**Background**

Laboratories run lasers, microscopes and small process tools that need cooling liquid at a steady temperature. Many have no building cooling water. They need a recirculating chiller that stands on the floor beside the bench, cools the liquid and gives the heat to the room's air. It is a mid-range product: price matters, but reliable running matters more. We plan 1,500 a year.

**Goals**

- Take 1.8 kW from liquid at 20 °C in a room at 20 °C, and keep running in a room at 30 °C.
- Hold any setpoint from -10 to +30 °C within 0.2 K.
- Deliver 4.5 L/min against 3.5 bar, with a pressure limit that the user can set from 1 to 5 bar.
- Serve two instruments at once through 12.7 mm hoses that connect by hand.
- Hold at least 1.5 L in reserve, with the level visible from the front and filling without tools.
- Let the user clean the air intake without tools. Fan and pump must be replaceable with the refrigerant circuit shut.

**Constraints**

- At most 750 mm high, 460 wide and 720 deep, without hoses and mains plug.
- At most 90 kg dry. One person rolls it into place and locks it there.
- 230 V, 60 Hz, single phase, at most 10 A running, through an IEC 60320 C20 inlet.
- Supply and return are 1/2 NPT female; the drain is G1/4 female.
- Coolant is water or water with ethylene glycol. Duty is continuous.
- Coolant spilt in filling or leaking inside must not reach mains parts.
- IEC 61010-1 applies.
- The maker has machining, sheet-metal, welding, brazing and assembly shops. It buys from moulders, foundries, formers, rubber and board makers, and from trade catalogues.

## Design

## What 1.8 kW and three litres mean

Tank, hoses, heat exchanger and instruments hold about 3 kg of coolant. That stores 3 × 4.19 = 12.6 kJ/K, so 1.8 kW warms it by 1 K in 7 s. This decides the control.

The load cases are:

- Heat: about 2.2 kW from the coolant plus 1.1 kW from the compressor, so 3.3 kW goes to the air.
- Coolant pressure: 5 bar in use, more if a passage plugs.
- Castors: 83 kg filled. On an uneven floor two castors carry it, 410 N each.

## Main choices

| Question | Chosen | Rejected | Why it loses |
|---|---|---|---|
| Layout | Refrigeration below a deck, pump, tank and electrics above | All in a row on the base | Compressor 178 + pump motor 143 + electrical box 125 + frame and panels 35 = 481 mm, over the 460 limit |
| Temperature control | Compressor always runs; two solenoid valves alternate liquid and hot gas into the evaporator | Switching the compressor | A rest of three minutes would warm the coolant by 26 K |
| Pump | Rotary vane | Centrifugal | 3.5 bar needs a tip speed of about 26 m/s: an impeller of about 150 mm at 3,450 rpm, for a trickle of flow |
| Tank | One translucent hollow moulding | Welded steel with a sight tube | Seams and more joints to seal |

The compressor therefore draws power even at no load. I accept that for the stability.

## Getting 3.3 kW into the room

Air enters a front grille, crosses the condenser and leaves through side louvres and the rear mesh. At 750 m³/h (0.25 kg/s) it warms by about 13 K. The condenser has 147 fins of 74 × 300 mm, 6.1 m² with their collars, on 30 tube passes. I estimate condensing at 25 K over the room. In a 30 °C room that is 55 °C, or 14 bar gauge, below the 19 bar cut-out.

A 280 mm fan hangs with its motor on a bought wire basket, screwed to the shroud. The discharge line is routed to leave the fan a way out to the left.

The compressor stands on rubber and rocks. Its suction line goes round the shell in a loop, so that long legs share the movement. Whether they and the shorter discharge line bear it for life isn't shown; their strain at start and stop has to be measured.

## Pressure that the user can set

The pump sweeps 3.5 cm³ × 1,725 rpm = 6.0 L/min before slip. A relief valve beside the supply port spills what the load refuses. Its spring gives 3.6 N/mm. Over 7.9 mm of stem travel the force runs from 0.4 to 29 N on an 8 mm seat, so the valve starts to open between 0.1 and 5.7 bar.

The spill joins the return behind the flow switch, so the switch sees only what has passed the load. No hand valve stands between relief valve and tank. If the evaporator plugs, the pump's own bypass opens: 23 N on a 6 mm seat is 8 bar, and the hoses bear 17.

## A tank that shows its level

The tank's front is part of the machine's face. Behind it a tail runs back over the outlet valve to the filler, under a hinged hatch. It holds 1.8 L at working level and about 0.5 L more for expansion and run-back. Two lugs hang the tail on a bracket.

## Keeping coolant off the mains

The electrical box has a full roof that laps 14 mm over its front wall. A foam dam on the roof turns filler spills to the front. A tray under the pump and both strainer caps drains below the base. Most cold fittings are wrapped in foam. A polycarbonate sheet shields the switchgear from the side louvres. Mains parts lie behind screwed panels.

## Pieces at 1,500 a year

This volume does not pay for press tools on large sheets, but it pays for small moulds.

| Pieces | Material | Process | What it asks of the shape |
|---|---|---|---|
| Base pan, deck, beams, rails, shroud, electrical box, most brackets | Galvanised steel DX51D, 1.2 to 2 mm | Laser, brake | Reliefs at corners, holes clear of bends |
| Bulkhead, rear panel, grille, covers, hatch | Steel DC01, mostly 1.2 and 1.5 mm | Laser, brake, powder coat | Masked rivet seats for earthing |
| Side panels, access plate | Steel DC01, 1 and 1.2 mm | Turret punch, powder coat | One louvre size, one mesh hole |
| Posts and studs on covers | Mild steel S235 | Turned or sawn, welded on | Flat foot |
| Fascia, tank cap | ABS V0, PA6 | Injection moulded | Draft, even walls |
| Tank | HDPE, 3 mm | Rotationally moulded | Rounded edges; openings cut later |
| Tank neck, bosses, lugs, spigots | HDPE | Turned, spin welded | Round flanges |
| Drip tray | HDPE | Vacuum formed | 4° draft |
| Manifold, strainer body, drain tee | Brass C360 | Sawn bar, milled | Straight drilled passages |
| Ports, relief body, poppet, stem, return tee | Brass C360 | Turned, some also milled | Mostly hexagon bar |
| Refrigerant lines, hairpins | Copper | Bent | One radius in each line |
| Fins | Aluminium 1050 | Pressed with collars | Hairpins expanded into them |
| Overlay, window, box lid | PET, acrylic, PC V0 | Laser cut | Flat |
| Key mat | Silicone | Compression moulded | Keys and feet on one web |

Compressor, pump, motors, fan with its guard, plate evaporator, refrigerant valves, switches, gauge, hoses, couplings, castors and switchgear are bought.

## Order of assembly

1. Press studs into the base, bolt on the castors and stand the condenser, shroud and compressor on it.
2. Braze evaporator, receiver and valves in a jig, lower them in, then braze the remaining lines. Test, charge and insulate.
3. Rivet on the bulkhead, lay in the deck and slide in the fan.
4. Build the rear panel with ports, manifold and strainer on the bench, then rivet it on.
5. Fit electrical box, tray, pump, wiring and fascia.
6. Fit tank, hoses, top rails and the plate that carries the manifold.
7. Fill, set the relief valve, run and drain. Close the panels and fit the outside hoses.

## Check against the brief

| Target | Verdict |
|---|---|
| 1.8 kW at 20 °C | To be tested; 3.3 - 1.1 = 2.2 kW estimated |
| Room at 30 °C | To be tested |
| -10 to +30 °C within 0.2 K | To be tested |
| 4.5 L/min at 3.5 bar | To be tested; about 5.3 L/min at 4.2 bar estimated |
| Limit set from 1 to 5 bar | Met by calculation: starts to open at 0.1 to 5.7 bar; full spill to be tested |
| Two instruments, hand-coupled | Met: a tee, two hoses and thumb-latch couplings on each port |
| 1.5 L, visible, filled without tools | Met: 1.8 L |
| Intake cleaned without tools | Met: the grille pulls off with its four ball posts |
| Fan and pump out, refrigerant shut | Met; the fan needs the top cover, both side panels and the electrical box's lid off |
| 750 × 460 × 720 mm | Height met at 664, depth at 642 from fascia bow to plug retainer, or 674 with the hoses' tees left on the ports. Width met at 413, or 436 with those tees, while the brake pedals are forward or underneath; missed if one points sideways, since it stands 53 mm out. The front castors must be fixed ones, whose pedals always point forward. Their wheels do not trail, so they must stand 30 mm further forward than the swivel ones for the pedals still to reach the grille's face |
| 90 kg dry | Met by estimate: 80 kg |
| One person rolls and locks it | To be tested with the front castors fixed; the model has four swivel ones, two with brakes |
| 10 A | To be tested; 6 + 2.4 + 0.4 + 0.2 = 9.0 A estimated |
| Ports, drain, inlet | Drain and inlet met. Ports missed in part: they take a male 1/2 NPT, but are cut with the straight coupling thread, 1/2-14 NPSC, so sealant must close them. They must be cut with a 1/2-14 NPT taper tap instead; how deep the hole must be for its lead has to be worked out |
| Water and glycol, continuous duty | To be tested. To hold 0.2 K the two solenoid valves switch every few seconds, millions of times a year; their maker must first state their life |
| Spills kept from mains | To be tested |
| IEC 61010-1 | To be tested |
| Mid-range price | Not costed |

Weak spots that stay open:

- The tank's front is bare so that the level shows, and it will sweat at cold setpoints. A drip channel must be added under it.
- There is no fixed freeze cut-out, because the range goes below zero. The low limit stays at +4 °C until the user lowers it for glycol. If he does so with plain water, the evaporator can freeze and burst. It needs a cut-out of its own, with a keyed switch for glycol.
- A 100 N push on a corner of the open hatch can load one hinge arm to about 200 MPa, and DC01 may yield from 140. The arms must be made of a stronger sheet, such as S355MC.

The model that follows still has swivel castors in front and the straight port threads. Both hold up its release, because the brief fixes the width and the thread. So do the DC01 hinge arms, the missing drip channel and the missing freeze cut-out.

design.py (build123d, millimetres) builds the pieces and their assembly, and ends with product, the parts list, where each made piece names the folder of its shop programs. Its other words: bodies: what moves as one, the first standing still; joins: how the copies of a body hold; joints: a tree, each at 0 in the pose drawn; after: joints that move first; stops: copies that meet at the end of a range; followers: pushed along until they touch; springs: their two ends; cables: drawn only; order: each copy with the way it comes from, and how far; show: about six seconds of the product at work; along: threaded on before the wire is fixed; pushed: stays until it is moved on; yearly: how many are made in a year; spec: the ratings, loads, sizes and flows of such a product; turn: leaves its place by turning; drives: what moves each axis; tools: tool points with their payload; harnesses: wires and cables with their ends, holds and runs, cut to length; fills: oil, gas, sand, potting or vacuum in a vessel, not drawn. Part 1 of 7:

FILE: design.py
"""Air-cooled recirculating laboratory chiller, 2 kW."""

import functools
import math

from build123d import *


X, Y, Z = Vector(1, 0, 0), Vector(0, 1, 0), Vector(0, 0, 1)
SIDES = (-1, 1)
CUT = Mode.SUBTRACT

# ---- Standards: (major diameter, pitch) and holes
G14, G38, G12, NPT12 = (13.16, 1.337), (16.66, 1.337), (20.96, 1.814), (21.2, 1.814)  # ISO 228, and ASME B1.20.1 at its gauge plane; made up with anaerobic sealant, and the float switch's taper thread with PTFE tape
M3, M4, M5, M6, M8 = (3, 0.5), (4, 0.7), (5, 0.8), (6, 1), (8, 1.25)
M20_FINE, M24_FINE, M27_FINE = (20, 1.5), (24, 1.5), (27, 1.5)
CORES = {M4: 3.3, M5: 4.2, G14: 11.8, G38: 15.25, G12: 19, NPT12: 18.7, M20_FINE: 18.5, M24_FINE: 22.5}  # tap drills; 18.7 in place of 18.3 for 1/2 NPT
TAPPED = {M5: 9, G14: 10, G38: 11, G12: 14, NPT12: 14, M24_FINE: 12}  # depth of each port's thread
DRILL_POINT, MOUTH = 0.3, 0.4  # of a drill's diameter; chamfer at a thread's mouth
SPADE = (0.8, 6.3, 8)  # flat quick-connect tab, IEC 61210
STEM_CLIP = (21, 1, 2.3, 4.2)  # DIN 472 20: groove, thickness, width, lugs
CLIP_PLAY, CLIP_BORE = 0.1, 20.1  # the circlip goes in through a plain bore ahead of the thread
CLEAR_M3, CLEAR_M4, CLEAR_M6, CLEAR_M8, CLEAR_G14 = 3.4, 4.8, 6.6, 9, 13.5
RIVET_HOLE, CLINCH_HOLE, STANDOFF_HOLE, TAPPING_PILOT, BOARD_PILOT, BOARD_PILOT_DEEP = 4.2, 5.4, 4.2, 3.3, 2.3, 6.5
SOCKET_HOLE, SOCKET_LIP, GROMMET_HOLE, BUSH_HOLE, TIE_HOLE, BOARD_HOLE, BOARD_ROUND = 8, 2, 20, 16, 4.8, 3.2, 2

# ---- Case
WIDTH, HEIGHT, CASE_DEPTH, NOSE = 413, 664, 558, 52
PANEL_T, SKIN, FRAME, PAN = 1, 1.2, 1.5, 2  # sheet thicknesses
HALF, NOSE_HALF, SLOPE, CORNER_GAP = WIDTH / 2, 204, 18, 0.2
FRONT_Y, REAR_Y = SKIN, CASE_DEPTH - SKIN  # outer faces of bulkhead and rear panel
POST_X, POST_DEPTH, FRAME_LOW = 190.5, 40, 41
INNER_X = POST_X - FRAME
CASTOR_D, CASTOR_W, CASTOR_H, CASTOR_OFF, CASTOR_HUB, CASTOR_AXLE, CASTOR_T = 75, 25, 100, 30, 32, 8, 2.5  # wheel, tread, height, trail, hub, axle bolt, fork's sheet
CASTOR_PL, CASTOR_PW, CASTOR_PT, CASTOR_HX, CASTOR_HY, CASTOR_HOLE, CASTOR_RACE, CASTOR_RH = 77, 67, 2.5, 61.5, 51.5, 8.2, 50, 9  # plate, its holes, swivel bearing
CASTOR_X, CASTOR_YS = 132, (76, 483)
CASTORS = [(s * CASTOR_X, y) for y in CASTOR_YS for s in SIDES]
CASTOR_TURNS = [-90, -90, -80, -62]
PEDAL_REACH, PEDAL_HUB, PEDAL_TREAD, PEDAL_T, PEDAL_PLAY, PEDAL_SWING = 98, 28, (36, 34), 3, 0.1, 10  # brakes of the front pair; a tread reaches the grille's face, or stands 53 out of the side
BASE_Z, BASE_HALF, BASE_LIP = CASTOR_H + PAN, 197, 26
BASE_SKIRT, UPRIGHT_FLANGE, UPRIGHT_RELIEFS = 22, 24, (2, 5)  # the corner posts stop so far short of base and top
AIR_WINDOW, TANK_WINDOW, REACH_WINDOW, TANK_WINDOW_AT, REACH_WINDOW_AT, GAUGE_HOSE_HOLE = (296, 292, 5), (92, 214, 3), (100, 100, 8), (-134, 534), (75, 487), 24  # in the bulkhead
SPIGOT_NOTCH = (28, 32, 6)  # under the tank's window
NUT_WINDOWS, NUT_WINDOW_Y, NUT_WINDOW_ROUND = [(10, 54), (16, 16)], 6, 3  # in the corner post beside each port nut, for the spanner and the nut's corners
DECK_Z, DECK_FLANGE, DECK_INSET, HOSE_HOLE = 429, 28, 6, 32
BEAMS, BEAM_HALF, BEAM_HIGH, BEAM_FLANGE, BEAM_RIVET_XS = [(375, BASE_Z), (409, DECK_Z)], 184, 20, 18, (-176, -118, 118, 176)  # under compressor and pump
RAIL_HIGH, RAIL_EDGE = 24, 171.5
PANEL_LOW, PANEL_TOP, PANEL_RETURN, PANEL_FOLD, FOLD_INSET = 46, 644, 14.5, 5, 27
RAIL_Z = PANEL_TOP - PANEL_T
LIP_YS, LIP_SCREW_X, LIP_SCREW_YS = (155, 403), 181, (180, 378)
RAIL_SCREW_X, RAIL_SCREW_YS = 178, (56, 502)
SKIRT_RIVET_X, SKIRT_RIVET_Z = 177.5, 48
FRONT_RIVETS = [(s * SKIRT_RIVET_X, SKIRT_RIVET_Z) for s in SIDES] + [(x, 85) for x in (-130, 0, 130)]
REAR_RIVETS = FRONT_RIVETS[:2]
DECK_RIVET_Z, DECK_RIVET_YS, RAIL_RIVET_Z, RAIL_RIVET_Y = 411, (16, 31), 628, 26  # from either end
LOUVRE_LONG, LOUVRE_HIGH, LOUVRE_RISE, LOUVRE_Z = 48, 11.5, 40, 91
LOUVRE_STEP, LOUVRE_PITCH, LOUVRE_ROWS = 59.3, 13.7, (23, 34, 34, 34, 34, 34, 23)
COVER_EDGE, TAB_X, TAB, TAB_ROUND, TAB_LOW, TAB_SCREW_Z = 19, 109, (52, 26), 4, 628, 633.5
COVER_STUDS = [(-60, 14), (150, 14)]
HATCH_X, HATCH_YS, HATCH_GAP, HATCH_SEAM, HATCH_ROUND = -104.5, (70, 269), 1, 3, 4
HINGES_APART, TONGUE_WIDE, TONGUE_HIGH = 124, 22, 6.5  # two tongues, bent down in the long seam, locate the hinges
HATCH_Y, HATCH_LONG = sum(HATCH_YS) / 2, HATCH_YS[1] - HATCH_YS[0]
PIVOT_BACK, PIVOT_DEEP, HATCH_SWING, FINGER_NOTCH = 14, 9, 99, (36, 9)  # gooseneck hinges under the cover
PIVOT = Vector(HATCH_X + HATCH_SEAM + PIVOT_BACK, HATCH_Y, HEIGHT - PIVOT_DEEP)
ARM_HALF, ARM_YS, ARM_HIGH, ARM_RADII, ARM_SPOKE, ARM_LAG, ARM_ROOTS, ARM_PLAY, HINGE_HOLE = 14.5, (-104, -19.5), 12, (17.5, 27), 10, 6, (2.5, 12), 0.9, 3.3
HINGE_HALF, HINGE_YS, HINGE_HIGH, HINGE_PIN, HINGE_RELIEF, LEDGE, LEDGE_PROUD = ARM_HALF + ARM_PLAY + PAN, (-10.5, 280), 15, 35, 5, (70, 24), 6
GRILLE_ZS, GRILLE_DEEP = (42, 397), 50
GRILLE_RETURN = 34  # its sides turn in to carry the posts
SLATS, SLAT_PITCH, SLAT_LONG, SLAT_WIDE, SLAT_ANGLE, SLOT_LONG, SLOT_HIGH, SLOT_TOP = 12, 25.5, 321, 17, 45, 326, 19, 366.5
GRILLE_POSTS = [(s * 177, z) for s in SIDES for z in (125, 375)]
CENTRE_X, CENTRE_WIDE, CENTRE_RETURN, CENTRE_RELIEFS, NOSE_LOW, NOSE_TOP, NOSE_KNEE = -58.5, 92, 16, (2, 5, 4), 400, 661, 571  # reliefs under and over the knee, and at the top
CENTRE_POST_ZS, POST_D, POST_TAPPED, POST_DRILLED = (450, 550), 8, 9, 12
BALL_D, BALL_NECK_D, BALL_NECK, WELD_FOOT = 5.6, 4.5, 2 * SOCKET_LIP + FRAME, (7.5, 0.6)
BALL_LONG = BALL_NECK + 4.5

# ---- Rear
MESH_HOLE, MESH_PITCH, MESH_Z = 8, 10.44, 74
MESH_COLUMNS, MESH_ROWS, MESH_UPPER_COLUMNS, MESH_LOWER_ROWS = 31, 50, 21, 33
ACCESS_HALVES, ACCESS_ZS, ACCESS_ROUND = (190, 124), (55, 429, 610), 2
OPENING_HALVES, OPENING_ZS, OPENING_ROUND = (166, 113), (66, 414, 593), 3
ACCESS_SCREWS = [(s * x, z) for s in SIDES for x, z in ((TAB_X, 603), (129, 421.5), (177.5, 333), (177.5, 106.5))]
DRAIN_WINDOW_AT, DRAIN_WINDOW = (-107, 177.5), (55, 69, 18)
DRAIN = Vector(-102, 535, 160)
DRAIN_ENDS, DRAIN_FLATS, DRAIN_BORE = (12, 21), 21, 8  # from the ball's centre to the male and the female end
DRAIN_BRACKET_HALF, DRAIN_BRACKET_OVER, DRAIN_SHEET, DRAIN_FOOT, BRACKET_FOOT = 28, 16, 2.5, 30, 22
DRAIN_BRACKET_Y = DRAIN.Y - DRAIN_ENDS[0] - DRAIN_SHEET
DRAIN_SCREWS = [(DRAIN.X + s * 20, DRAIN.Y + 9) for s in SIDES]
PORT_X, SUPPLY_Z, RETURN_Z, RELIEF_Z = 171, 527, 603, 479
PORT_HEAD, PORT_FLATS, PORT_THREAD, PORT_SCREWED, PORT_TAIL, PORT_LONG, PORT_BORE, PORT_CORED = 13, 32, M27_FINE, 14, 22, 26, 14, 18
PORT_KEY, PORT_NECK, PORT_PLAIN, PORT_NUT = 24, 1.2, 4, 6  # flats on the shank, its round and its unthreaded length, and the nut's height
KEY_PLATE_T, KEY_PLATE_XS, KEY_PLATE_END, KEY_PLATE_PLAY = 5, (-22, 16), 20, 0.2
BREAKER_X, BREAKER_Z, BREAKER_SCREWS, BREAKER_TAPPED, BREAKER_DEEP, TOGGLE_UP, TOGGLE_LEAN, TOGGLE_HOLE = -151, 604.5, 42, 7, 45, 6.5, 25, 16
CHEEK_X, CHEEK_HALF, CHEEK_HIGH, GUARD_STRAP = 19, 13, 18, 14  # the toggle's guard
INLET_X, INLET_Z, INLET_SCREWS, INLET_NOSE, INLET_ROUND, INLET_FLANGE = -162, 479, 42, (31.5, 23.5), 4, 4  # IEC 60320 C20
RETAINER, RETAINER_T, RETAINER_BEND, RETAINER_SLIT, RETAINER_EAR, RETAINER_FOOT, RETAINER_EYE = (34, 28, 20), 1, 3, 3, 11, 11, (6, 12)
KNOCKOUT_ZS, KNOCKOUT, KNOCKOUT_EARS, KNOCKOUT_ROUND, KNOCKOUT_SLIT = (519, 560), (19, 11), (28, 3), 3, 1.1

# ---- Fascia; u and v run across and up its sloping face
FASCIA = Vector(97, 0, 576)
FASCIA_WIDE, FASCIA_TOP, FASCIA_BOW, FASCIA_WALL, FASCIA_ROOT, BOARD_BOSS, NOSE_GAP = 214, 662, 13.5, 3, 0.8, 5.8, 0.5
FACE = Plane((0, -NOSE, 0), X, (0, -math.cos(math.radians(SLOPE)), math.sin(math.radians(SLOPE))))
FASCIA_SCREWS, SPACER_LONG, SPACER_STUD, SPACER_TAPPED = [(10, 445), (176, 495), (10, 572), (176, 572)], 40, 8, 9
OVERLAY_HALF, OVERLAY_VS, OVERLAY_T = 104, (-34, 5, 83.5), 0.5
WINDOW_AT, WINDOW, WINDOW_T, WINDOW_LAP = (1, 51.5), (51, 19), 1, 2
KEY_D, ROUND_KEYS, ARROW_U, ARROW_V, ARROW_APART = 13, [(-16.5, 13.5), (22, 13.5), (43, 13.5)], 43.5, 48.5, 13
ARROW_KEYS = [(ARROW_U, ARROW_V + s * ARROW_APART / 2) for s in SIDES]
ARROW_R, KEY_PROUD, KEY_PLAY = 7.5, 0.8, 0.3
KEY_HOLE, ARROW_SLOT, MAT_HALF, MAT_TOP, MAT_FOOT, MAT_ROUND = 15, 31, 10, 67.5, 3.5, 3
MAT_FEET = [(-23.5, 6.5), (-23.5, 20.5), (3, 13.5), (50.5, 6.5), (ARROW_U, 27.5), (ARROW_U, 64.5)]  # they stand on the board
KEY_WEB = 1.1  # leaves 0.4 over the switches
SOUND_HOLES, SOUND_HOLE = [(72 + 11 * i, 595 + 11 * j) for i in (-1, 0, 1) for j in (-1, 0, 1)], 8  # in the bulkhead behind the sounder
DISPLAY_AT, DISPLAY_BOARD, DISPLAY_HOLES, DISPLAY_DEPTH, BOARD_T = (12, 35), (104, 78), (94, 68), 9.5, 1.6
GAUGE = Vector(146, -50, 452)  # seat of the bezel
GAUGE_D, DIAL_D, BEZEL_D, RECESS_D, RECESS_FLARE, POINTER_REST, POINTER_SWEEP = 50, 46, 54, 56, (10, 20), 172, 270
GAUGE_BACK, GAUGE_STUB, GAUGE_CLAMP, SPACER_BOSS, SPACER_CORE = 30, 12, (55, 22), (3.7, 4.05, 20), (1.7, 1.5, 20)
CLAMP_BACK = GAUGE_BACK + 0.5 + SKIN  # the clamp stands off the gauge, so that the barb draws the bezel tight
DIAL_SEAT, GLASS_SEAT = (1, 0.5), (4.5, 1)  # height over the bezel's seat, and thickness

# ---- Tank
TANK_XS, TANK_ZS, TANK_WALL, TANK_ROUND, TANK_KNEE = (-204, -105.5), (401, 657), 3, 5, 30
TANK_BODY_WIDE, TANK_ROOF, TANK_YS, TANK_BELLY = 70, 632, (30, 192), (505, 542)  # 0.5 L stays free over the fill, for expansion and what runs back
TANK = Vector(-142, 0, DECK_Z)
NECK = Vector(TANK.X, 160, TANK_ROOF)  # between the hinges; the cap stands above the top rail
NECK_THREAD, NECK_HIGH, NECK_SPIGOT, NECK_BORE, CAP_GRIP, CAP_TOP = (48, 3), 22, 40, 34, 12, 2.5
CAP_DS, CAP_FLUTES, FLUTE_CIRCLE, FLUTE_RADII, CAP_VENT, CAP_GASKET, GASKET_D = (54.8, 54.2), 18, 59, (2.8, 3.1), 1.5, 1.5, 45.6
NECK_LAND, GASKET_SQUEEZE = (41, 38), 0.25  # a narrow land, which a hand can press into the gasket
GASKET_Z = NECK_HIGH - GASKET_SQUEEZE
BOSS_D, BOSS_LONG, BOSS_SPIGOT, BOSS_BORE, BOSS_TAPPED = 34, 14, 24, CORES[G12], 13
BOSS_RING, BOSS_RECESS = (21, 2), (26.2, 1.5)  # the O-ring is squeezed by a quarter, and fills 78% of its recess
ADAPTER_FLATS, ADAPTER_HEX, ADAPTER_END = 27, 5, 12  # stays pulled tight in its boss; the fitting is set to its angle in the brass
TANK_PORT_LONG = BOSS_LONG + ADAPTER_HEX
TANK_PORTS = [(Vector(TANK.X, TANK_YS[0], 452), Y), (Vector(TANK.X + TANK_BODY_WIDE / 2, 55, 582), X), (Vector(TANK.X, TANK_YS[1], 568), Y)]  # outlet, return, level switch
TANK_DRAIN, SPIGOT_FLANGE, SPIGOT_PILOT, SPIGOT_DS, SPIGOT_BORE = Vector(-126, -NOSE_GAP, 413), (14, 3), 8, (6.5, 7.5), 4  # at the foot of the sight column
TANK_BRACKET_WIDE, TANK_BRACKET_X, TANK_WRAP_Y, TANK_WRAP_TOP = 68, -99, 8, 620
TANK_SCREWS = [(TANK_BRACKET_X + 13, NECK.Y + s * 22) for s in SIDES]
TANK_RAIL_Z, TANK_BRACKET_LIP = 625, 14  # the bracket's far end is screwed to the left top rail
TANK_LUGS = [Vector(TANK.X + TANK_BODY_WIDE / 2, NECK.Y + s * 16, 582 + s * 25) for s in SIDES]  # the tank's tail hangs by them on the bracket
TANK_LUG_D, TANK_LUG_LONG, TANK_LUG_HOLE, INSERT_M4 = 18, TANK_BRACKET_X - TANK_LUGS[0].X, (5, 7), (5, 4, 6)

# ---- Pump, along its own z from the motor's hub face
PUMP = Vector(30, 290, 505)
MOTOR_D, MOTOR_ZS, MOTOR_FOOT, MOTOR_HOLES, MOTOR_MIDDLE = 143, (-230, -25), 3, (108, 70), -127  # 48 frame
PUMP_D, PUMP_LONG, PUMP_PORT_XS, PUMP_SHOULDER, PUMP_PILOT, PILOT_LONG = 66, 83, (-58, 31), (24, 34), 32, 3  # faces of inlet and outlet
PUMP_BORE, FILTER_X, FILTER_BOSS, FILTER_ROOM, FILTER_CAP, WEEP_Z, WEEP_D = 12, -34, 28, (20, 30), (24, 8), 13.5, 3
BAND_D, BAND_NECK, BAND_T, BAND_SLIT, BAND_SCREW = 48, 40, 0.8, 2.4, 30
LINER_D, LINER_BORE, LINER_Z, LINER_WIDE, LINER_WINDOW, ECCENTRIC = 42, 32, 48, 15, (21, 6), 1.5  # sweeps 3.5 cm3 a turn, 6.1 L/min before slip
ROTOR_D, SHAFT_D, SHAFT_ZS, SHAFT_PLAY, END_PLAY, SLOT_ROOT = 28.9, 12, (-14, 70), 0.06, 0.04, 6.2
TANG, TANG_LONG, TANG_GAP, COUPLING_D, COUPLING_SLOT, COUPLING_PLAY = 6, 9, 8, 20, (12.4, 6.2), 0.3
COUPLING_NECK = (3.5, 2)  # brass; shears at 2.6 N m; the pump takes 0.5, or 0.7 on its bypass, and the motor gives up to 3.5
VANE_T, VANE_PLAY, VANE_HIGH, VANE_GROOVE, VANE_GROOVES_APART = 3, 0.06, 8, (0.8, 3), 10.5
PUSH_PIN_D, PUSH_PIN_HOLE, PUSH_PIN_LONG, PUSH_PIN_APART = 2.45, 2.5, 15.7, 5
PUMP_PORT_Z, VANE_SLACK = LINER_Z + LINER_WIDE / 2, (LINER_BORE - PUSH_PIN_LONG) / 2 - VANE_HIGH
PUMP_PORT_Y = PUMP.Y - PUMP_PORT_Z
PUSH_PINS = [(PUMP_PORT_Z + s * PUSH_PIN_APART / 2, way) for s, way in zip(SIDES, (X, Y))]
BYPASS, BYPASS_BOSS, BYPASS_XS, BYPASS_DRILLINGS = Vector(10, 26, PUMP_PORT_Z), 20, (-50, -40, 26), (5, 19.5)  # middle of the seat; the cap's end, and both ends of the boss
BYPASS_SEAT, BYPASS_ROOM, BYPASS_HEAD, BYPASS_STEM, BYPASS_LIFT = 6, (11, 46), (8, 5), (3, 51), 2  # its spring holds 23 N, or 8 bar, on the seat

# ---- Drip tray, under the pump and both strainers' caps
TRAY_FLOOR = [(-36, 188), (104, 188), (104, 264), (176, 264), (176, 388), (112, 388), (112, 300), (-36, 300)]
TRAY_T, TRAY_HIGH, TRAY_DRAFT, TRAY_ROUND, TRAY_RIM, TRAY_EAR = TANK_WALL, 13, 4, 12, 8, 16
TRAY_SCREWS, TRAY_SPACER = [(-45, 230), (113, 230)], (8, 4.3, TRAY_HIGH - TRAY_T)
TRAY_DRAIN, DRIP_END_Z = Vector(88, 285, DECK_Z), 70  # its hose ends under the base, where a dish can stand

# ---- Coolant fittings
WATER_X, GALLERY_Y = 162, 464
HOSE_HOLES = [(WATER_X, PUMP_PORT_Y), (WATER_X, GALLERY_Y)]
BLOCK_XS, BLOCK_Y, BLOCK = (-25, 15), 486, 40  # square bar about the ports' axis, and its rear face
PIPE_D, PIPE_WALL, PIPE_HOLE, SPILL_SOCKET, SPILL_DEEP, SPILL_BORE, FITTING_FLATS = 15.88, 1, 16, 9.6, 4.5, 8, 27
PIPE_UNION_LONG, PIPE_UNION_FLATS, PIPE_UNION_BORE, PIPE_SEAT = 28, (22, 27), 11, 10  # across body and nut
PIPE_LONG = REAR_Y - PORT_SCREWED - BLOCK_Y - PIPE_SEAT
MANIFOLD_ZS, GAUGE_PORT_Z, GALLERY_TOP, TAPPING_DEEP = (452, 545), 497, 533, 17
STRAINER_LONG, STRAINER_OUT_Y, STRAINER_THREAD, SCREEN_D, SCREEN_LONG, STRAINER_WASHER, WASHER_SQUEEZE = 80, 416, M24_FINE, 16, 57, 3, 0.4  # the screen's end play lets the cap seat on its ring
PLUG_FLATS, PLUG_HEAD, PLUG_NOSE, SCREEN_SEAT, SCREEN_SEAT_D, SCREEN_ROOM, SCREEN_FLOOR = 30, 8, 11, 5, 16.1, 58, 62
RETURN_TEE_LONG, RETURN_TEE_NOSE, RETURN_TEE_BORE, SPILL_IN_Z, SPILL_X, SPILL_DROP, SPILL_KNEE = 30, 9, 10.5, 9, 116, 30, 540
RELIEF_LONG, RELIEF_NOSE, RELIEF_SEAT, RELIEF_SEAT_Z, RELIEF_BORE, RELIEF_OUT_Z, STEM_THREAD = 68, 11, 8, 4, 16, 9, M20_FINE
POPPET_BACK, POPPET_LIFT, POPPET_FLATS, POPPET_GUIDE, POPPET_NOSE, POPPET_PIN = 18, 4, 14, 5, 2, 9
STEM_Z, STEM_ZS, STEM_LONG, STEM_TRAVEL, STEM_RING_Z, STEM_GROOVE, STEM_END, STEM_SLOT = 37, (12.5, 20.5), 33, 7.9, 2.2, (13.6, 2), 11, (2, 3)
STEM_STOP_Z, STEM_CLIP_Z, THREAD_RELIEF = STEM_Z + STEM_ZS[0], STEM_Z + STEM_ZS[1] + STEM_TRAVEL, 3
SPRING_WIRE, SPRING_D, SPRING_COILS, SPRING_FREE = 1.4, 13, 6, 27  # 0.4 to 29 N on the seat: it spills the pump's whole flow at 67 to 580 kPa
TEE_ZS, TEE_DRAIN_Y, TEE_DRAIN_Z, TEE_Y = (174, 226), 462, 186, GALLERY_Y - BLOCK / 2
SUMP_PORT, SUMP_BOSS, SUMP_BORE = DRAIN - Z * DRAIN_ENDS[1], 19, 6  # the drain valve's third port; its ball opens and shuts tank and circuit together
SUMP_ELBOW, SUMP_ELBOW_BODY, SUMP_ELBOW_END, SUMP_TAIL, SUMP_TAIL_Z = SUMP_PORT - Z * 2, (14, 15.4), 11, (17, 4), 8.4
HOSE_BORE, HOSE_D, FOAM_D, HOSE_BARE, HOSE_BEND, SMALL_BORE, SMALL_D, SMALL_BEND = 12.7, 19, 28, 14, 55, 6, 12, 30
BARB_DS, SMALL_BARB_DS, BARB_TAIL, SMALL_TAIL, SHORT_TAIL = (13, 14.3), (6, 7), (28, 5), (20, 4), (17, 3)  # neck and crest; length, and number of barbs
TAPE_T, TAPE_TIGHT = 3, 0.96  # the tape is stretched as it is wound on
LAGGING_D, LINE_LAGGING, WRAP_OPENING = 35, 6, 11  # over fittings, on copper lines, and the room for a hexagon beyond its thread
BARB_FLATS, BARB_HEX, SMALL_HEX, FEMALE_HEX, FLOW_SWITCH_LONG, CLAMP_WIDE, CLAMP_BITE, CLAMP_ROOM = 19, 7, 6, 16, 50, 7, 0.6, (26, 11)
MALE_END, SHORT_END, FEMALE_END, VALVE_TAPPED, BARB_TAPPED = 9, 8, 10.5, 10, 13  # lengths of the bought fittings' threads
TANK_VALVE_ENDS, TANK_VALVE_FLATS, TANK_VALVE_BORE = (15, 21), 22, 10
STRAINER_Y, STRAINER_ZS, UNION_LONG, UNION_SEAT = BLOCK_Y - sum(TANK_VALVE_ENDS), (-30, 20), 22, 8
MANIFOLD_SCREWS, STRAINER_SCREWS = [(BLOCK_Y - BLOCK / 2 + s * 12, 503) for s in SIDES], [(STRAINER_Y - STRAINER_LONG / 2 + s * 20, 581) for s in SIDES]  # (y, z)
CARRIER_YS, CARRIER_ZS, BLOCK_SPACER = (395, 475), (DECK_RIVET_Z, 631), (15, 5.3, TAPE_T)  # screws of the plate that carries both blocks; the spacers keep the cold off it
CARRIER_SCREWS, BLOCK_SCREWS = [(y, z) for z in CARRIER_ZS for y in CARRIER_YS], MANIFOLD_SCREWS + STRAINER_SCREWS

# ---- Outside hoses
BRANCH_SCREWED, BRANCH_OUT, BRANCH_HALF, BRANCH_RUN, BRANCH_D, ELBOW_D, ELBOW_NECK = 11, 18, 41, 24, 24, 20, 16  # under the tape
WRAP_D, LEAD_D, LEAD_TILT = 34, 30, 26
LEAD_Y = REAR_Y + PORT_HEAD + BRANCH_OUT
LEAD_OUTER_Y = LEAD_Y + 38
QUICK_SIDE, QUICK_ROUND, QUICK_ZS, QUICK_SOCKET, QUICK_TURN = 32, 8, (1, 12), 17, 28
LATCH_WIDE, LATCH_ZS, THUMB_WIDE, THUMB_Z, THUMB_YS, THUMB_RIM = 29, (3.5, 6), 19, -4, (16, 18), 2

# ---- Refrigeration
COIL = Vector(0, 42.5, 254)
COIL_HALF, COIL_ROWS, COIL_TUBES, TUBE_PITCH, ROW_PITCH, COIL_END = 150, 3, 10, 30, 25.98, 158
FIN_T, FIN_PITCH, FINS, FIN_PACKS, FIN_SIZE = 0.15, 2, 21, 7, (74, 300)  # 6.1 m2; at 750 m3/h it sheds 3.3 kW at 25 K over the room
COIL_FLANGE, COIL_SCREW_X, COIL_SCREW_ZS = 20, 162, (-3.25 * TUBE_PITCH, 2.75 * TUBE_PITCH)  # each screw points between two hairpins
COIL_REAR = 2 * COIL.Y - FRONT_Y - FRAME
TUBE_D, LINE_D, SUCTION_D = 9.52, 7.94, 12.7
TUBE_HOLE, EXPANDED_FROM = 9.72, (2, 4)  # the hairpins are laced through loosely, then expanded to fill the holes
TUBE_WALL = 0.75  # the next size of tube goes straight into a hairpin's bore
BRAZE_DEEP, BRAZE_PLAY, NIPPLE_LONG, LINE_BEND, SPILL_BEND, SUCTION_BEND, RETURN_PROUD = 8, 0.1, 28, 16, 20, 26, 4
SHROUD_Y, FAN_D, FAN_Y, FAN_BLADES, FAN_PITCH = 112, 280, 106, 5, 25
FAN_MOTOR_Y, FAN_MOTOR_D, FAN_SHAFT, FAN_MOTOR_BACK = 176, 115, 10, 50
SHROUD_SILL, SHROUD_ROOF, FAN_GAP, FAN_HUB, FAN_SCREW_Z, FAN_TAPPED = 36, 108, 3, (24, 20), -14, 7
FAN_MOTOR_FACE, GUARD_PCD, GUARD_WIRE, GUARD_PITCH, GUARD_RINGS, GUARD_HOOPS, GUARD_HOLE = 28, 72, 1.6, 9.5, 10, 2, 4.5
GUARD_ARM, GUARD_T, GUARD_HUB, GUARD_FEET_PCD = 20, 5, (90, 54), 340  # the guard carries the motor on the shroud; it sways at 80 Hz, and the fan turns at 26
GUARD_R, GUARD_DEEP = FAN_D / 2 + 6, FAN_MOTOR_Y - FAN_MOTOR_FACE - SHROUD_Y
COMPRESSOR = Vector(-55, 355, BASE_Z)
COMPRESSOR_FEET, COMPRESSOR_FOOT, MOUNT_HIGH, MOUNT_SEAT, MOUNT_NECK, MOUNT_BORE, MOUNT_WASHER, CAN_STUD = (203, 122), 3, 24, 16, 16, 9, (18, 6.4, 1.6), 12
DISCHARGE, SUCTION = Vector(-115, 266, 233), Vector(-80, 470, 310)  # mouths of the compressor's stubs
STUB_LONG, STUB_RISE, STUB_BEND = 55, 33, 18  # both stubs are bent upward
RECEIVER = Vector(70, 510, BASE_Z)
RECEIVER_INLET, LIQUID_Z, KING_VALVE_Y = Vector(130, RECEIVER.Y, 170), 224, 482
EVAPORATOR = Vector(141, 425, 286)  # middle of its back plate
EVAPORATOR_SIZE, EVAPORATOR_PORTS, EVAPORATOR_STUB, EVAPORATOR_STUDS, JACKET = (76, 206), (42, 172), 23, 100, 8
PACK_THICK, PLATE_ROUND, COVER_PLATE_T, CHANNEL_WIDE, STUB_D, STUB_WALL = 52, 17, 2, 28, 25, 1.5
OUTLET_LONG, STUD_COLLAR, STUD_LONG = TEE_Y - EVAPORATOR.Y, 14, 10
COLD_X, EVAPORATOR_MOUTH = EVAPORATOR.X - EVAPORATOR_PORTS[0] / 2, EVAPORATOR.Y - PACK_THICK - EVAPORATOR_STUB
LOW_Z, HIGH_Z = (EVAPORATOR.Z + s * EVAPORATOR_PORTS[1] / 2 for s in SIDES)
STAND_XS, STAND_FOOT, STAND_HEAD, STAND_HOLE, RIB_HIGH = (97, 149.5), 36, (140, 24), 16, 16  # the head's right edge and depth
STAND_STUDS, STAND_SCREWS = [(112, 412), (138, 412)], [(111, 447), (131, 447)]  # in the base, and through the deck
DRIER_LONG, SOLENOID_LONG, EXPANSION_LONG, TEE_LONG = 87, 60, 50, 28
VALVE_BODY, VALVE_SEAT, ORIFICE, VALVE_SCREWS, VALVE_FOOT = 12, 6.5, 3, 15, 29  # half the body, and the seat from its axis
VALVE_BRACKET_HALF, VALVE_WEB, VALVE_FLANGES, VALVE_SCREWED, SOCKET_D = 16, 17, (34, 21), 8, 11
PLUNGER_D, PLUNGER_LONG, PLUNGER_LIFT, PLUNGER_SPRING, NEEDLE_LIFT, NEEDLE_SPRING_ZS, DIAPHRAGM_Z = 10, 28, 2, 14, 1, (-25, -11), 34
NIPPLE_GAP = NIPPLE_LONG - 2 * BRAZE_DEEP
DRIER_Y = KING_VALVE_Y - NIPPLE_GAP - DRIER_LONG / 2
LIQUID_VALVE = Vector(RECEIVER.X, DRIER_Y - DRIER_LONG / 2 - NIPPLE_GAP - SOLENOID_LONG / 2, LIQUID_Z)
INLET_TEE = Vector(COLD_X, EVAPORATOR_MOUTH - NIPPLE_GAP - TEE_LONG / 2, LOW_Z)
EXPANSION = INLET_TEE - Y * (TEE_LONG / 2 + NIPPLE_GAP + EXPANSION_LONG / 2)
HOT_VALVE, LINE_X, LIQUID_LOOP_Y, HOT_LOOP_Y, SUCTION_LOOP_Y = Vector(170, 240, LOW_Z), 184, 215, 140, 215
SUCTION_LOOP_X = 40  # the suction line goes round the compressor, and so gives to its rocking
SOLENOIDS = [(LIQUID_VALVE, -Y), (HOT_VALVE, Y)]  # each with the way of its flow
LINE_CLIPS, HOSE_CLIP = [(LINE_X, y) for y in (180, 345)], Vector(130, 235, GAUGE.Z)
TUBES = [[((row - 1) * ROW_PITCH, (k - (COIL_TUBES - 1) / 2 + (0.25 if row == 1 else -0.25)) * TUBE_PITCH) for k in range(COIL_TUBES)] for row in range(COIL_ROWS)]
COIL_IN, COIL_OUT = COIL + Vector(COIL_END, *TUBES[2][-1]), COIL + Vector(COIL_END, *TUBES[0][0])
STAY_WIDE, STAY_T, STAY_SLEEVE, STAY_SCREW, STAY_END, STAY_BITE = 12, 1.5, 13, 13, 19, 0.4  # one-hole strap, its rubber sleeve; from the line to the screw and to the foot's end
SWITCH_TEE = Vector(100, 185, COIL_IN.Z)
STAY, DISCHARGE_LOOP_X = Vector(24, SWITCH_TEE.Y + STAY_SCREW, COIL_IN.Z - STAY_SLEEVE / 2), -10  # the discharge line's clip; the line leaves the fan a way out to the left
HANGER_WIDE, HANGER_Y, HANGER_HEAD, HANGER_SHELF = 32, 174, 24, 31  # the clip's hanger under the deck: front of its web, and both flanges
HANGER_SCREWS = [(STAY.X + s * 8, HANGER_Y - 14) for s in SIDES]
SWITCH_TAILS, SWITCH_LONG = (45, 25), 34  # high and low pressure
DRAIN_CLIPS, DRAIN_RUN_Z = [(TANK_DRAIN.X, y) for y in (250, 388)], 393
HOT_TEE = SWITCH_TEE + X * (TEE_LONG + NIPPLE_GAP)
BULB_D, BULB_LONG, BULB_Y, STRAP_T = 10, 45, 292, 0.6
NIPPLES = [(Vector(RECEIVER.X, KING_VALVE_Y, LIQUID_Z), -Y), (Vector(RECEIVER.X, DRIER_Y - DRIER_LONG / 2, LIQUID_Z), -Y), (Vector(COLD_X, EVAPORATOR_MOUTH, LOW_Z), -Y),
           (INLET_TEE - Y * TEE_LONG / 2, -Y), (SWITCH_TEE + X * TEE_LONG / 2, X)]  # the mouth that each leaves, and its way

# ---- Electrical box; (y, z) on its wall
BOX_X, BOX_YS, BOX_TOP, BOX_WIDE, BOX_FOOT, BOX_ROOF = -72, (260, 550), 635, 125, 23, 112
BOX_BACK, BOX_SEAL = 56, 6  # the rear wall covers the mesh; a strip seals the walls to the deck
BOX_LIP, ROOF_DAM = 14, 50  # the roof laps over the front wall, and a strip on it turns what is spilt at the filler to the front
BOX_SCREWS = [(BOX_X + 13, y) for y in (280, 375, 530)]
LID_T, LID_ROUND, LID_MARGINS, LID_SCREW_YS, LID_SCREW_ZS = 1, 4, (16, 8), (CASE_DEPTH / 2, 500), (DECK_RIVET_Z, RAIL_RIVET_Z)  # screwed to deck and top rail
LID_SCREWS = [(y, z) for z in LID_SCREW_ZS for y in LID_SCREW_YS]
POWER_AT, POWER_BOARD, POWER_HOLES, STANDOFF = (353, 570), (100, 106), (90, 96), 10
TRANSFORMER_AT, CONTACTOR_AT, RELAY_AT, STRIP_AT, PUMP_RELAY_AT = (432, 477), (435, 575), (375, 477), (495, 487), (528, 558)
GEAR_FOOT = 2
GEAR_HOLES = {TRANSFORMER_AT: 70, CONTACTOR_AT: 70, RELAY_AT: 58, STRIP_AT: 82, PUMP_RELAY_AT: 60}
CAPACITORS, CAPACITOR_SIZES = [(-158, 290), (-108, 289), (-120, 529)], [(45, 85), (40, 70), (25, 55)]  # start, run, fan
EARTH_STUDS = [(-172, 460), (-148, 460), (-160, 435), (-178, 496)]  # inlet, terminal strip, compressor, rear panel
PANEL_STUD = Vector(-POST_X, 530, 535)  # in the rear panel's corner post, on a spot that is masked from the paint
TOOTHED_WASHER, NUT_M4, LUG_T = 0.9, 3.2, 0.8
LUG_HIGH = TOOTHED_WASHER + NUT_M4

# ---- Wiring
WALL_GROMMETS, FRONT_GROMMET = [(280, 560), (280, 600)], (99, 563)
PUMP_BUSH, LEVEL_BUSH, FAN_BUSH, COMPRESSOR_BUSH, VALVE_BUSH, BUSH_HEAD = (485, 577), (TANK.X, TANK_PORTS[2][0].Z), (-140, 495), (-165, 385), (-114, 332), 5
PUMP_CABLE, FAN_CABLE, COMPRESSOR_CABLE, VALVE_CABLE, DISPLAY_CABLE, SENSOR_CABLE, SWITCH_CABLE, GLAND_LONG = 7.1, 8, 8, 5.7, 4.9, 4.8, 4.2, 18
UP_LEFT = Vector(-1, 1).normalized()
PUMP_GLAND, FAN_GLAND, COMPRESSOR_GLAND = (UP_LEFT * MOTOR_D / 2 + Z * (PUMP.Y - PUMP_BUSH[0]), UP_LEFT), (UP_LEFT * FAN_MOTOR_D / 2 - Z * 28, UP_LEFT), (Vector(-117, 0, 138), Z)  # foot on the unit, and way out
SADDLE_HIGH, WALL_SADDLE = 5, (472, 620)
SADDLES = [((-140, 366), -Z, -Y), ((-134, 273), -Z, -Y), ((-96, 210), -Z, X),  # place on the deck, side, and way of the bundle: fan cable
           ((-35, 320), -Z, X), ((50, 306), -Z, X - Y), ((135, 205), -Z, X - Y),  # valve harness
           ((-65, 190), Z, -Y), ((42, 128), Z, X - Y),  # display cable
           ((75, 352), -Z, Y), ((75, 480), -Z, Y)]  # low-pressure switch
# Feet of the tabs on each unit, in the order of its wires
INLET_TABS = [(-6.5, 4, -22.5), (6.5, 4, -22.5), (0, -4, -22.5)]  # N, L, earth
BREAKER_TABS = {side: [(s * 9.5, v, -BREAKER_DEEP) for s in SIDES] for side, v in (("line", -16), ("load", 16))}
CONTACTOR_TABS = {**{side: [(s * 12 + u, v, 42) for s in SIDES] for side, u, v in (("line", 0, 24), ("pump", -7.5, 24), ("transformer", 7.5, 24), ("relay", 0, -24))},
                  "coil": [(21, s * 8, 42) for s in SIDES]}
TRANSFORMER_TABS = {side: [(u, s * 8, 40) for s in SIDES] for side, u in (("230 V", -18), ("24 V", 18))}
PUMP_RELAY_TABS = {side: [(s * 8, v, 30) for s in SIDES] for side, v in (("coil", 14), ("line", 0), ("strip", -14))}
RELAY_PITCH, STRIP_PITCH, STRIP_HIGH = 13, (11, 16), 10
RELAY_TABS = {**{side: [(k * RELAY_PITCH, v, 42) for v in (0, RELAY_PITCH)] for k, side in enumerate(("feed", "start", "run"), -1)},
              "compressor": [(k * RELAY_PITCH, -RELAY_PITCH, 42) for k in (-1, 0, 1)]}
STRIP_TABS = [[((1.5 - pole) * STRIP_PITCH[0], (1.5 - row) * STRIP_PITCH[1], STRIP_HIGH) for pole in range(4)] for row in range(4)]  # poles: earth, N, L, the fan's second winding
SOLENOID_TABS, SWITCH_TABS = [(-32, s * 5, 22) for s in SIDES], [[(s * 4.5, 0, tail + SWITCH_LONG) for s in SIDES] for tail in SWITCH_TAILS]
CAPACITOR_TABS = [[(s * 6, 0, high) for s in SIDES] for _, high in CAPACITOR_SIZES]
LEVEL_LEAD, FLOW_LEAD, SENSOR_LEAD = Vector(0, 0, 16), Vector(0, 22, 42), Vector(0, 0, 20)
# Nets of the power board's headers, from pin 1
DISPLAY_NETS = ["+5V", "GND", "CLOCK", "DATA", "LOAD", "KEYS", "BEEP", "GND"]
SENSOR_NETS = ["RTD_A", "RTD_B", "GND", "GND"]  # the last takes the screen
VALVE_NETS = ["24V", "LIQUID", "24V", "HOT_GAS", "CUT_OUT", "COIL"]


def at(point, z_dir=Z, x_dir=None):
    """The place of a piece whose own z points along z_dir."""
    z_dir = Vector(z_dir)
    return Plane(Vector(point), x_dir or (Y if abs(z_dir.X) > 0.9 else X), z_dir).location


def corners(size, middle=(0, 0)):
    return [(middle[0] + i * size[0] / 2, middle[1] + j * size[1] / 2) for i in SIDES for j in SIDES]


CASTOR_STUDS = [p for castor in CASTORS for p in corners((CASTOR_HX, CASTOR_HY), castor)]
COMPRESSOR_STUDS = corners(COMPRESSOR_FEET, (COMPRESSOR.X, COMPRESSOR.Y))
MOTOR_STUDS = corners(MOTOR_HOLES, (PUMP.X, PUMP.Y - MOTOR_MIDDLE))
VALVE_FEET = [(place.X - way.Y * VALVE_FOOT, place.Y + s * VALVE_SCREWS / 2) for place, way in SOLENOIDS for s in SIDES]
GUARD_SCREWS, GUARD_FEET = (corners([circle * math.cos(math.radians(45))] * 2) for circle in (GUARD_PCD, GUARD_FEET_PCD))
GEAR_SCREWS = [(y, z + s * apart / 2) for (y, z), apart in GEAR_HOLES.items() for s in SIDES]
DISPLAY_SCREWS = [FACE.offset(-DISPLAY_DEPTH).from_local_coords(p) for p in corners(DISPLAY_HOLES, DISPLAY_AT)]
COIL_SCREWS = [(s * COIL_SCREW_X, COIL.Z + z) for s in SIDES for z in COIL_SCREW_ZS]


def route(*points):
    return [Vector(p) for p in points]


# ---- Corners of each line's and hose's centre line
DISCHARGE_LINE = route(DISCHARGE - Z * BRAZE_DEEP, *((x, DISCHARGE.Y, SWITCH_TEE.Z) for x in (DISCHARGE.X, DISCHARGE_LOOP_X)), (DISCHARGE_LOOP_X, SWITCH_TEE.Y, SWITCH_TEE.Z),
                       SWITCH_TEE - X * (TEE_LONG / 2 - BRAZE_DEEP))
CONDENSER_LINE = route(HOT_TEE + X * (TEE_LONG / 2 - BRAZE_DEEP), (LINE_X, HOT_TEE.Y, HOT_TEE.Z), (LINE_X, COIL_IN.Y, COIL_IN.Z), COIL_IN - X * BRAZE_DEEP)
RECEIVER_LINE = route(COIL_OUT - X * BRAZE_DEEP, (LINE_X, COIL_OUT.Y, COIL_OUT.Z), (LINE_X, RECEIVER.Y, COIL_OUT.Z), (LINE_X, RECEIVER.Y, RECEIVER_INLET.Z), RECEIVER_INLET - X * BRAZE_DEEP)
LIQUID_LINE = route(LIQUID_VALVE - Y * (SOLENOID_LONG / 2 - BRAZE_DEEP), (RECEIVER.X, LIQUID_LOOP_Y, LIQUID_Z), (COLD_X, LIQUID_LOOP_Y, LOW_Z), EXPANSION - Y * (EXPANSION_LONG / 2 - BRAZE_DEEP))
HOT_GAS_LINE = route(HOT_TEE - Y * (TEE_LONG / 2 - BRAZE_DEEP), (HOT_TEE.X, HOT_LOOP_Y, HOT_TEE.Z), (HOT_VALVE.X, HOT_LOOP_Y, LOW_Z), HOT_VALVE - Y * (SOLENOID_LONG / 2 - BRAZE_DEEP))
BYPASS_LINE = route(INLET_TEE + X * (TEE_LONG / 2 - BRAZE_DEEP), (HOT_VALVE.X, INLET_TEE.Y, LOW_Z), HOT_VALVE + Y * (SOLENOID_LONG / 2 - BRAZE_DEEP))
SUCTION_LINE = route((COLD_X, EVAPORATOR_MOUTH + BRAZE_DEEP, HIGH_Z), (COLD_X, SUCTION_LOOP_Y, HIGH_Z), *((SUCTION_LOOP_X, y, HIGH_Z) for y in (SUCTION_LOOP_Y, SUCTION.Y)),
                     (SUCTION.X, SUCTION.Y, HIGH_Z), SUCTION - Z * BRAZE_DEEP)
SUCTION_SLEEVE = route((COLD_X, BULB_Y - 22, HIGH_Z), *SUCTION_LINE[1:-1], SUCTION)
RETURN_TEE = Vector(PORT_X + BLOCK_XS[0] - FLOW_SWITCH_LONG, STRAINER_OUT_Y, RETURN_Z)
SPILL_FROM = Vector(PORT_X, BLOCK_Y + RELIEF_OUT_Z, RELIEF_Z - FITTING_FLATS / 2 + SPILL_DEEP)
SPILL_TO = RETURN_TEE + Vector(-SPILL_IN_Z, FITTING_FLATS / 2 + UNION_SEAT)
SPILL_PIPE = route(SPILL_FROM, SPILL_FROM - Z * SPILL_DROP, (SPILL_X, SPILL_FROM.Y, SPILL_FROM.Z - SPILL_DROP), (SPILL_X, SPILL_FROM.Y, SPILL_KNEE), (SPILL_TO.X, SPILL_FROM.Y, RETURN_Z), SPILL_TO)
SPILL_SLEEVE = route(*SPILL_PIPE[:-1], SPILL_TO + Y * (UNION_LONG - UNION_SEAT))
VALVE_REACH = TANK_PORT_LONG + sum(TANK_VALVE_ENDS) + BARB_HEX
SUCTION_HOSE = route(TANK_PORTS[0][0] + Y * VALVE_REACH, TANK_PORTS[0][0] + Y * 130, (-105, PUMP_PORT_Y, PUMP.Z), (PUMP.X + PUMP_PORT_XS[0] - BARB_HEX, PUMP_PORT_Y, PUMP.Z))
PUMP_HOSE = route((PUMP.X + PUMP_PORT_XS[1] + BARB_HEX, PUMP_PORT_Y, PUMP.Z), (WATER_X, PUMP_PORT_Y, PUMP.Z), (WATER_X, PUMP_PORT_Y, HIGH_Z), (WATER_X, EVAPORATOR_MOUTH - BARB_HEX, HIGH_Z))
SUPPLY_HOSE = route((WATER_X, GALLERY_Y, TEE_ZS[1] + BARB_HEX), (WATER_X, GALLERY_Y, MANIFOLD_ZS[0] - BARB_HEX))
RETURN_HOSE = route(RETURN_TEE - X * (RETURN_TEE_LONG + BARB_HEX), (-45, STRAINER_OUT_Y, RETURN_Z), TANK_PORTS[1][0] + X * 176, TANK_PORTS[1][0] + X * (TANK_PORT_LONG + BARB_HEX))

GAUGE_HOSE = route(GAUGE + Y * (CLAMP_BACK + FEMALE_HEX), GAUGE + Y * 100, *(HOSE_CLIP + Y * s * 55 for s in SIDES), (WATER_X, 385, GAUGE_PORT_Z), (WATER_X, BLOCK_Y - BLOCK - SMALL_HEX, GAUGE_PORT_Z))
DRAIN_HOSE = route(DRAIN - Y * (DRAIN_ENDS[0] + DRAIN_SHEET + FEMALE_HEX), (DRAIN.X, 455, DRAIN.Z), (10, TEE_DRAIN_Y, TEE_DRAIN_Z), (WATER_X - BLOCK / 2 - SMALL_HEX, TEE_DRAIN_Y, TEE_DRAIN_Z))
SUMP = SUMP_ELBOW - Vector(SUMP_ELBOW_BODY[0] / 2, 0, SUMP_TAIL_Z)
TANK_HOSE = route(TANK_DRAIN + Y * SPIGOT_FLANGE[1], TANK_DRAIN + Y * 185, *((TANK_DRAIN.X, y, DRAIN_RUN_Z) for y in (232, 462)), (TANK_DRAIN.X, 462, 300),
                  SUMP + Vector(-60, 0, 85), SUMP - X * 60, SUMP)
DRIP_HOSE = route(TRAY_DRAIN - Z * SPIGOT_FLANGE[1], (TRAY_DRAIN.X, TRAY_DRAIN.Y, DRIP_END_Z))
BIG_HOSES, SMALL_HOSES = [SUCTION_HOSE, PUMP_HOSE, SUPPLY_HOSE, RETURN_HOSE], [GAUGE_HOSE, DRAIN_HOSE]
TILTED = Vector(0, math.sin(math.radians(LEAD_TILT)), -math.cos(math.radians(LEAD_TILT)))
ELBOWS = [(Vector(PORT_X + s * BRANCH_HALF, LEAD_Y, z), s, way) for z, way in ((SUPPLY_Z, -Z), (RETURN_Z, TILTED)) for s in SIDES]
LEAD_WAYS = [(48, LEAD_Y, [(112, 425), (93, 351), (71, 270), (50, 219)]),
             (55, LEAD_Y, [(203, 410), (184, 335), (162, 262), (142, 210)]),
             (50, LEAD_OUTER_Y, [(106, 522), (84, 444), (59, 357), (37, 277), (16, 218)]),
             (82, LEAD_OUTER_Y, [(204, 440), (180, 355), (156, 279), (128, 208)])]
LEADS = [route(p + way * (WRAP_D / 2), p + way * straight, *[(x, y, z) for x, z in hang]) for (p, _, way), (straight, y, hang) in zip(ELBOWS, LEAD_WAYS)]


# ---- Features, used inside BuildPart
def block(xs, ys, zs, mode=Mode.ADD):
    """A box between two values of each coordinate."""
    with Locations((min(xs), min(ys), min(zs))):
        Box(*(abs(b - a) for a, b in (xs, ys, zs)), align=Align.MIN, mode=mode)


def rod(start, way, d, length, mode=Mode.ADD):
    """A cylinder from a point, or from each of a list of points."""
    with Locations(*[Plane(Vector(p), z_dir=way).location for p in (start if isinstance(start, list) else [start])]):
        Cylinder(d / 2, length, align=(Align.CENTER, Align.CENTER, Align.MIN), mode=mode)


def drill(start, way, d, depth):
    rod(start, way, d, depth, CUT)


def cone(start, way, d_start, d_end, length, mode=CUT):
    with Locations(*[Plane(Vector(p), z_dir=way).location for p in (start if isinstance(start, list) else [start])]):
        Cone(d_start / 2, d_end / 2, length, align=(Align.CENTER, Align.CENTER, Align.MIN), mode=mode)


def blind(start, way, d, depth):
    """A hole that ends in the drill's point."""
    drill(start, way, d, depth)
    cone([Vector(p) + way * depth for p in (start if isinstance(start, list) else [start])], way, d, 0, DRILL_POINT * d)


def tap(start, way, size, depth):
    """A thread and the chamfer at its mouth."""
    drill(start, way, size[0], depth)
    cone(start, way, size[0] + 2 * MOUTH, size[0], MOUTH)


def passages(holes):
    """The ports of a block. Each has its mouth, its way in, its thread if any, then diameter and depth of the drilled hole and of its counterbores."""
    for mouth, way, size, hole, *counterbores in holes:
        blind(mouth, way, *hole)
        for counterbore in counterbores:
            drill(mouth, way, *counterbore)
        if size:
            tap(mouth, way, size, TAPPED[size])


def stud_end(size, long):
    """Section of a male thread under a shoulder at z = 0, from its chamfer to its relief."""
    d, pitch = size
    root = round(d - 1.5 * pitch, 1)
    return (root, -long), (d, (d - root) / 2 - long), (d, -THREAD_RELIEF), (root, 1 - THREAD_RELIEF), (root, 0)


def crown(flats, z):
    """Section of the chamfer that takes off a hexagon's corners at its upper end."""
    return (1.2 * flats, z - 0.07 * flats), (0.96 * flats, z)


def hexagon(flats, z0, z1, turn=0, mode=Mode.ADD):
    with BuildSketch(Plane.XY.offset(z0)) as outline:
        RegularPolygon(flats / 2, 6, major_radius=False, rotation=turn)
    extrude(outline.sketch, z1 - z0, mode=mode)


def pad(plane, size, radius, amount, mode=Mode.ADD):
    """A rounded rectangle about the plane's origin, raised or sunk."""
    with BuildSketch(plane) as outline:
        RectangleRounded(*size, radius)
    extrude(outline.sketch, amount, mode=mode)


def turned(*profile, mode=Mode.ADD):
    """A body of revolution about z, from the (diameter, z) corners of its section."""
    with BuildSketch(Plane.XZ) as section:
        Polygon(*[(d / 2, z) for d, z in profile], align=None)
    revolve(section.sketch, Axis.Z, mode=mode)


def tabs(feet, way=Z):
    with Locations(*[at(p, way) for p in feet]):
        Box(*SPADE, align=(Align.CENTER, Align.CENTER, Align.MIN))


def gland(foot, way):
    """The gland in which a motor's own cable is clamped."""
    with BuildSketch(Plane(foot - way * 2, z_dir=way)) as outline:
        RegularPolygon(8.5, 6, major_radius=False)
    extrude(outline.sketch, GLAND_LONG - 3)
    cone(foot + way * (GLAND_LONG - 5), way, 16, 11, 5, Mode.ADD)


def setback(t, angle=90, radius=None):
    """From a bend's outside corner to where the flat begins."""
    return ((radius or t) + t) * math.tan(math.radians(angle / 2))


def flange(a, b, out, up, t, high, angle=90, radius=None):
    """A bend and its leg. a to b is the outside corner; the sheet arrives along out and folds toward up; high counts from the corner."""
    a, b, outer = Vector(a), Vector(b), (radius or t) + t
    back = setback(t, angle, radius)
    centre = Vector(-back, outer)
    ray = [Vector(math.sin(math.radians(angle * k / 2)), -math.cos(math.radians(angle * k / 2))) for k in range(3)]
    leg = Vector(-ray[2].Y, ray[2].X) * (high - back)
    outside, inside = ([centre + r * size for r in ray] for size in (outer, outer - t))
    with BuildSketch(Plane(a, out, out.cross(up))) as section:
        with BuildLine():
            ThreePointArc(*outside)
            Polyline(outside[2], outside[2] + leg, inside[2] + leg, inside[2])
            ThreePointArc(*inside)
            Line(inside[0], outside[0])
        make_face()
    extrude(section.sketch, (b - a).length, dir=(b - a).normalized())


def heading(points):
    return (points[1] - points[0]).normalized()


def ends(points):
    """Both ends of a route, each with the way into it."""
    return [(run[0], heading(run)) for run in (points, points[::-1])]


def tube(points, d, bore, radius, origin=None):
    """A tube along a route, bent to one radius; its first point is the origin unless another is given."""
    local = [p - (points[0] if origin is None else origin) for p in points]
    with BuildLine() as path:
        FilletPolyline(*local, radius=radius) if len(local) > 2 else Line(*local)
    with BuildSketch(Plane(local[0], z_dir=heading(local))) as section:
        Circle(d / 2)
        if bore:
            Circle(bore / 2, mode=CUT)
    sweep(section.sketch, path.wire())


def stepped(halves, zs):
    """Corners of the rear opening's outline, which is narrower above a step."""
    right = [(halves[0], zs[0]), (halves[0], zs[1]), (halves[1], zs[1]), (halves[1], zs[2])]
    return right + [(-x, z) for x, z in right[::-1]]
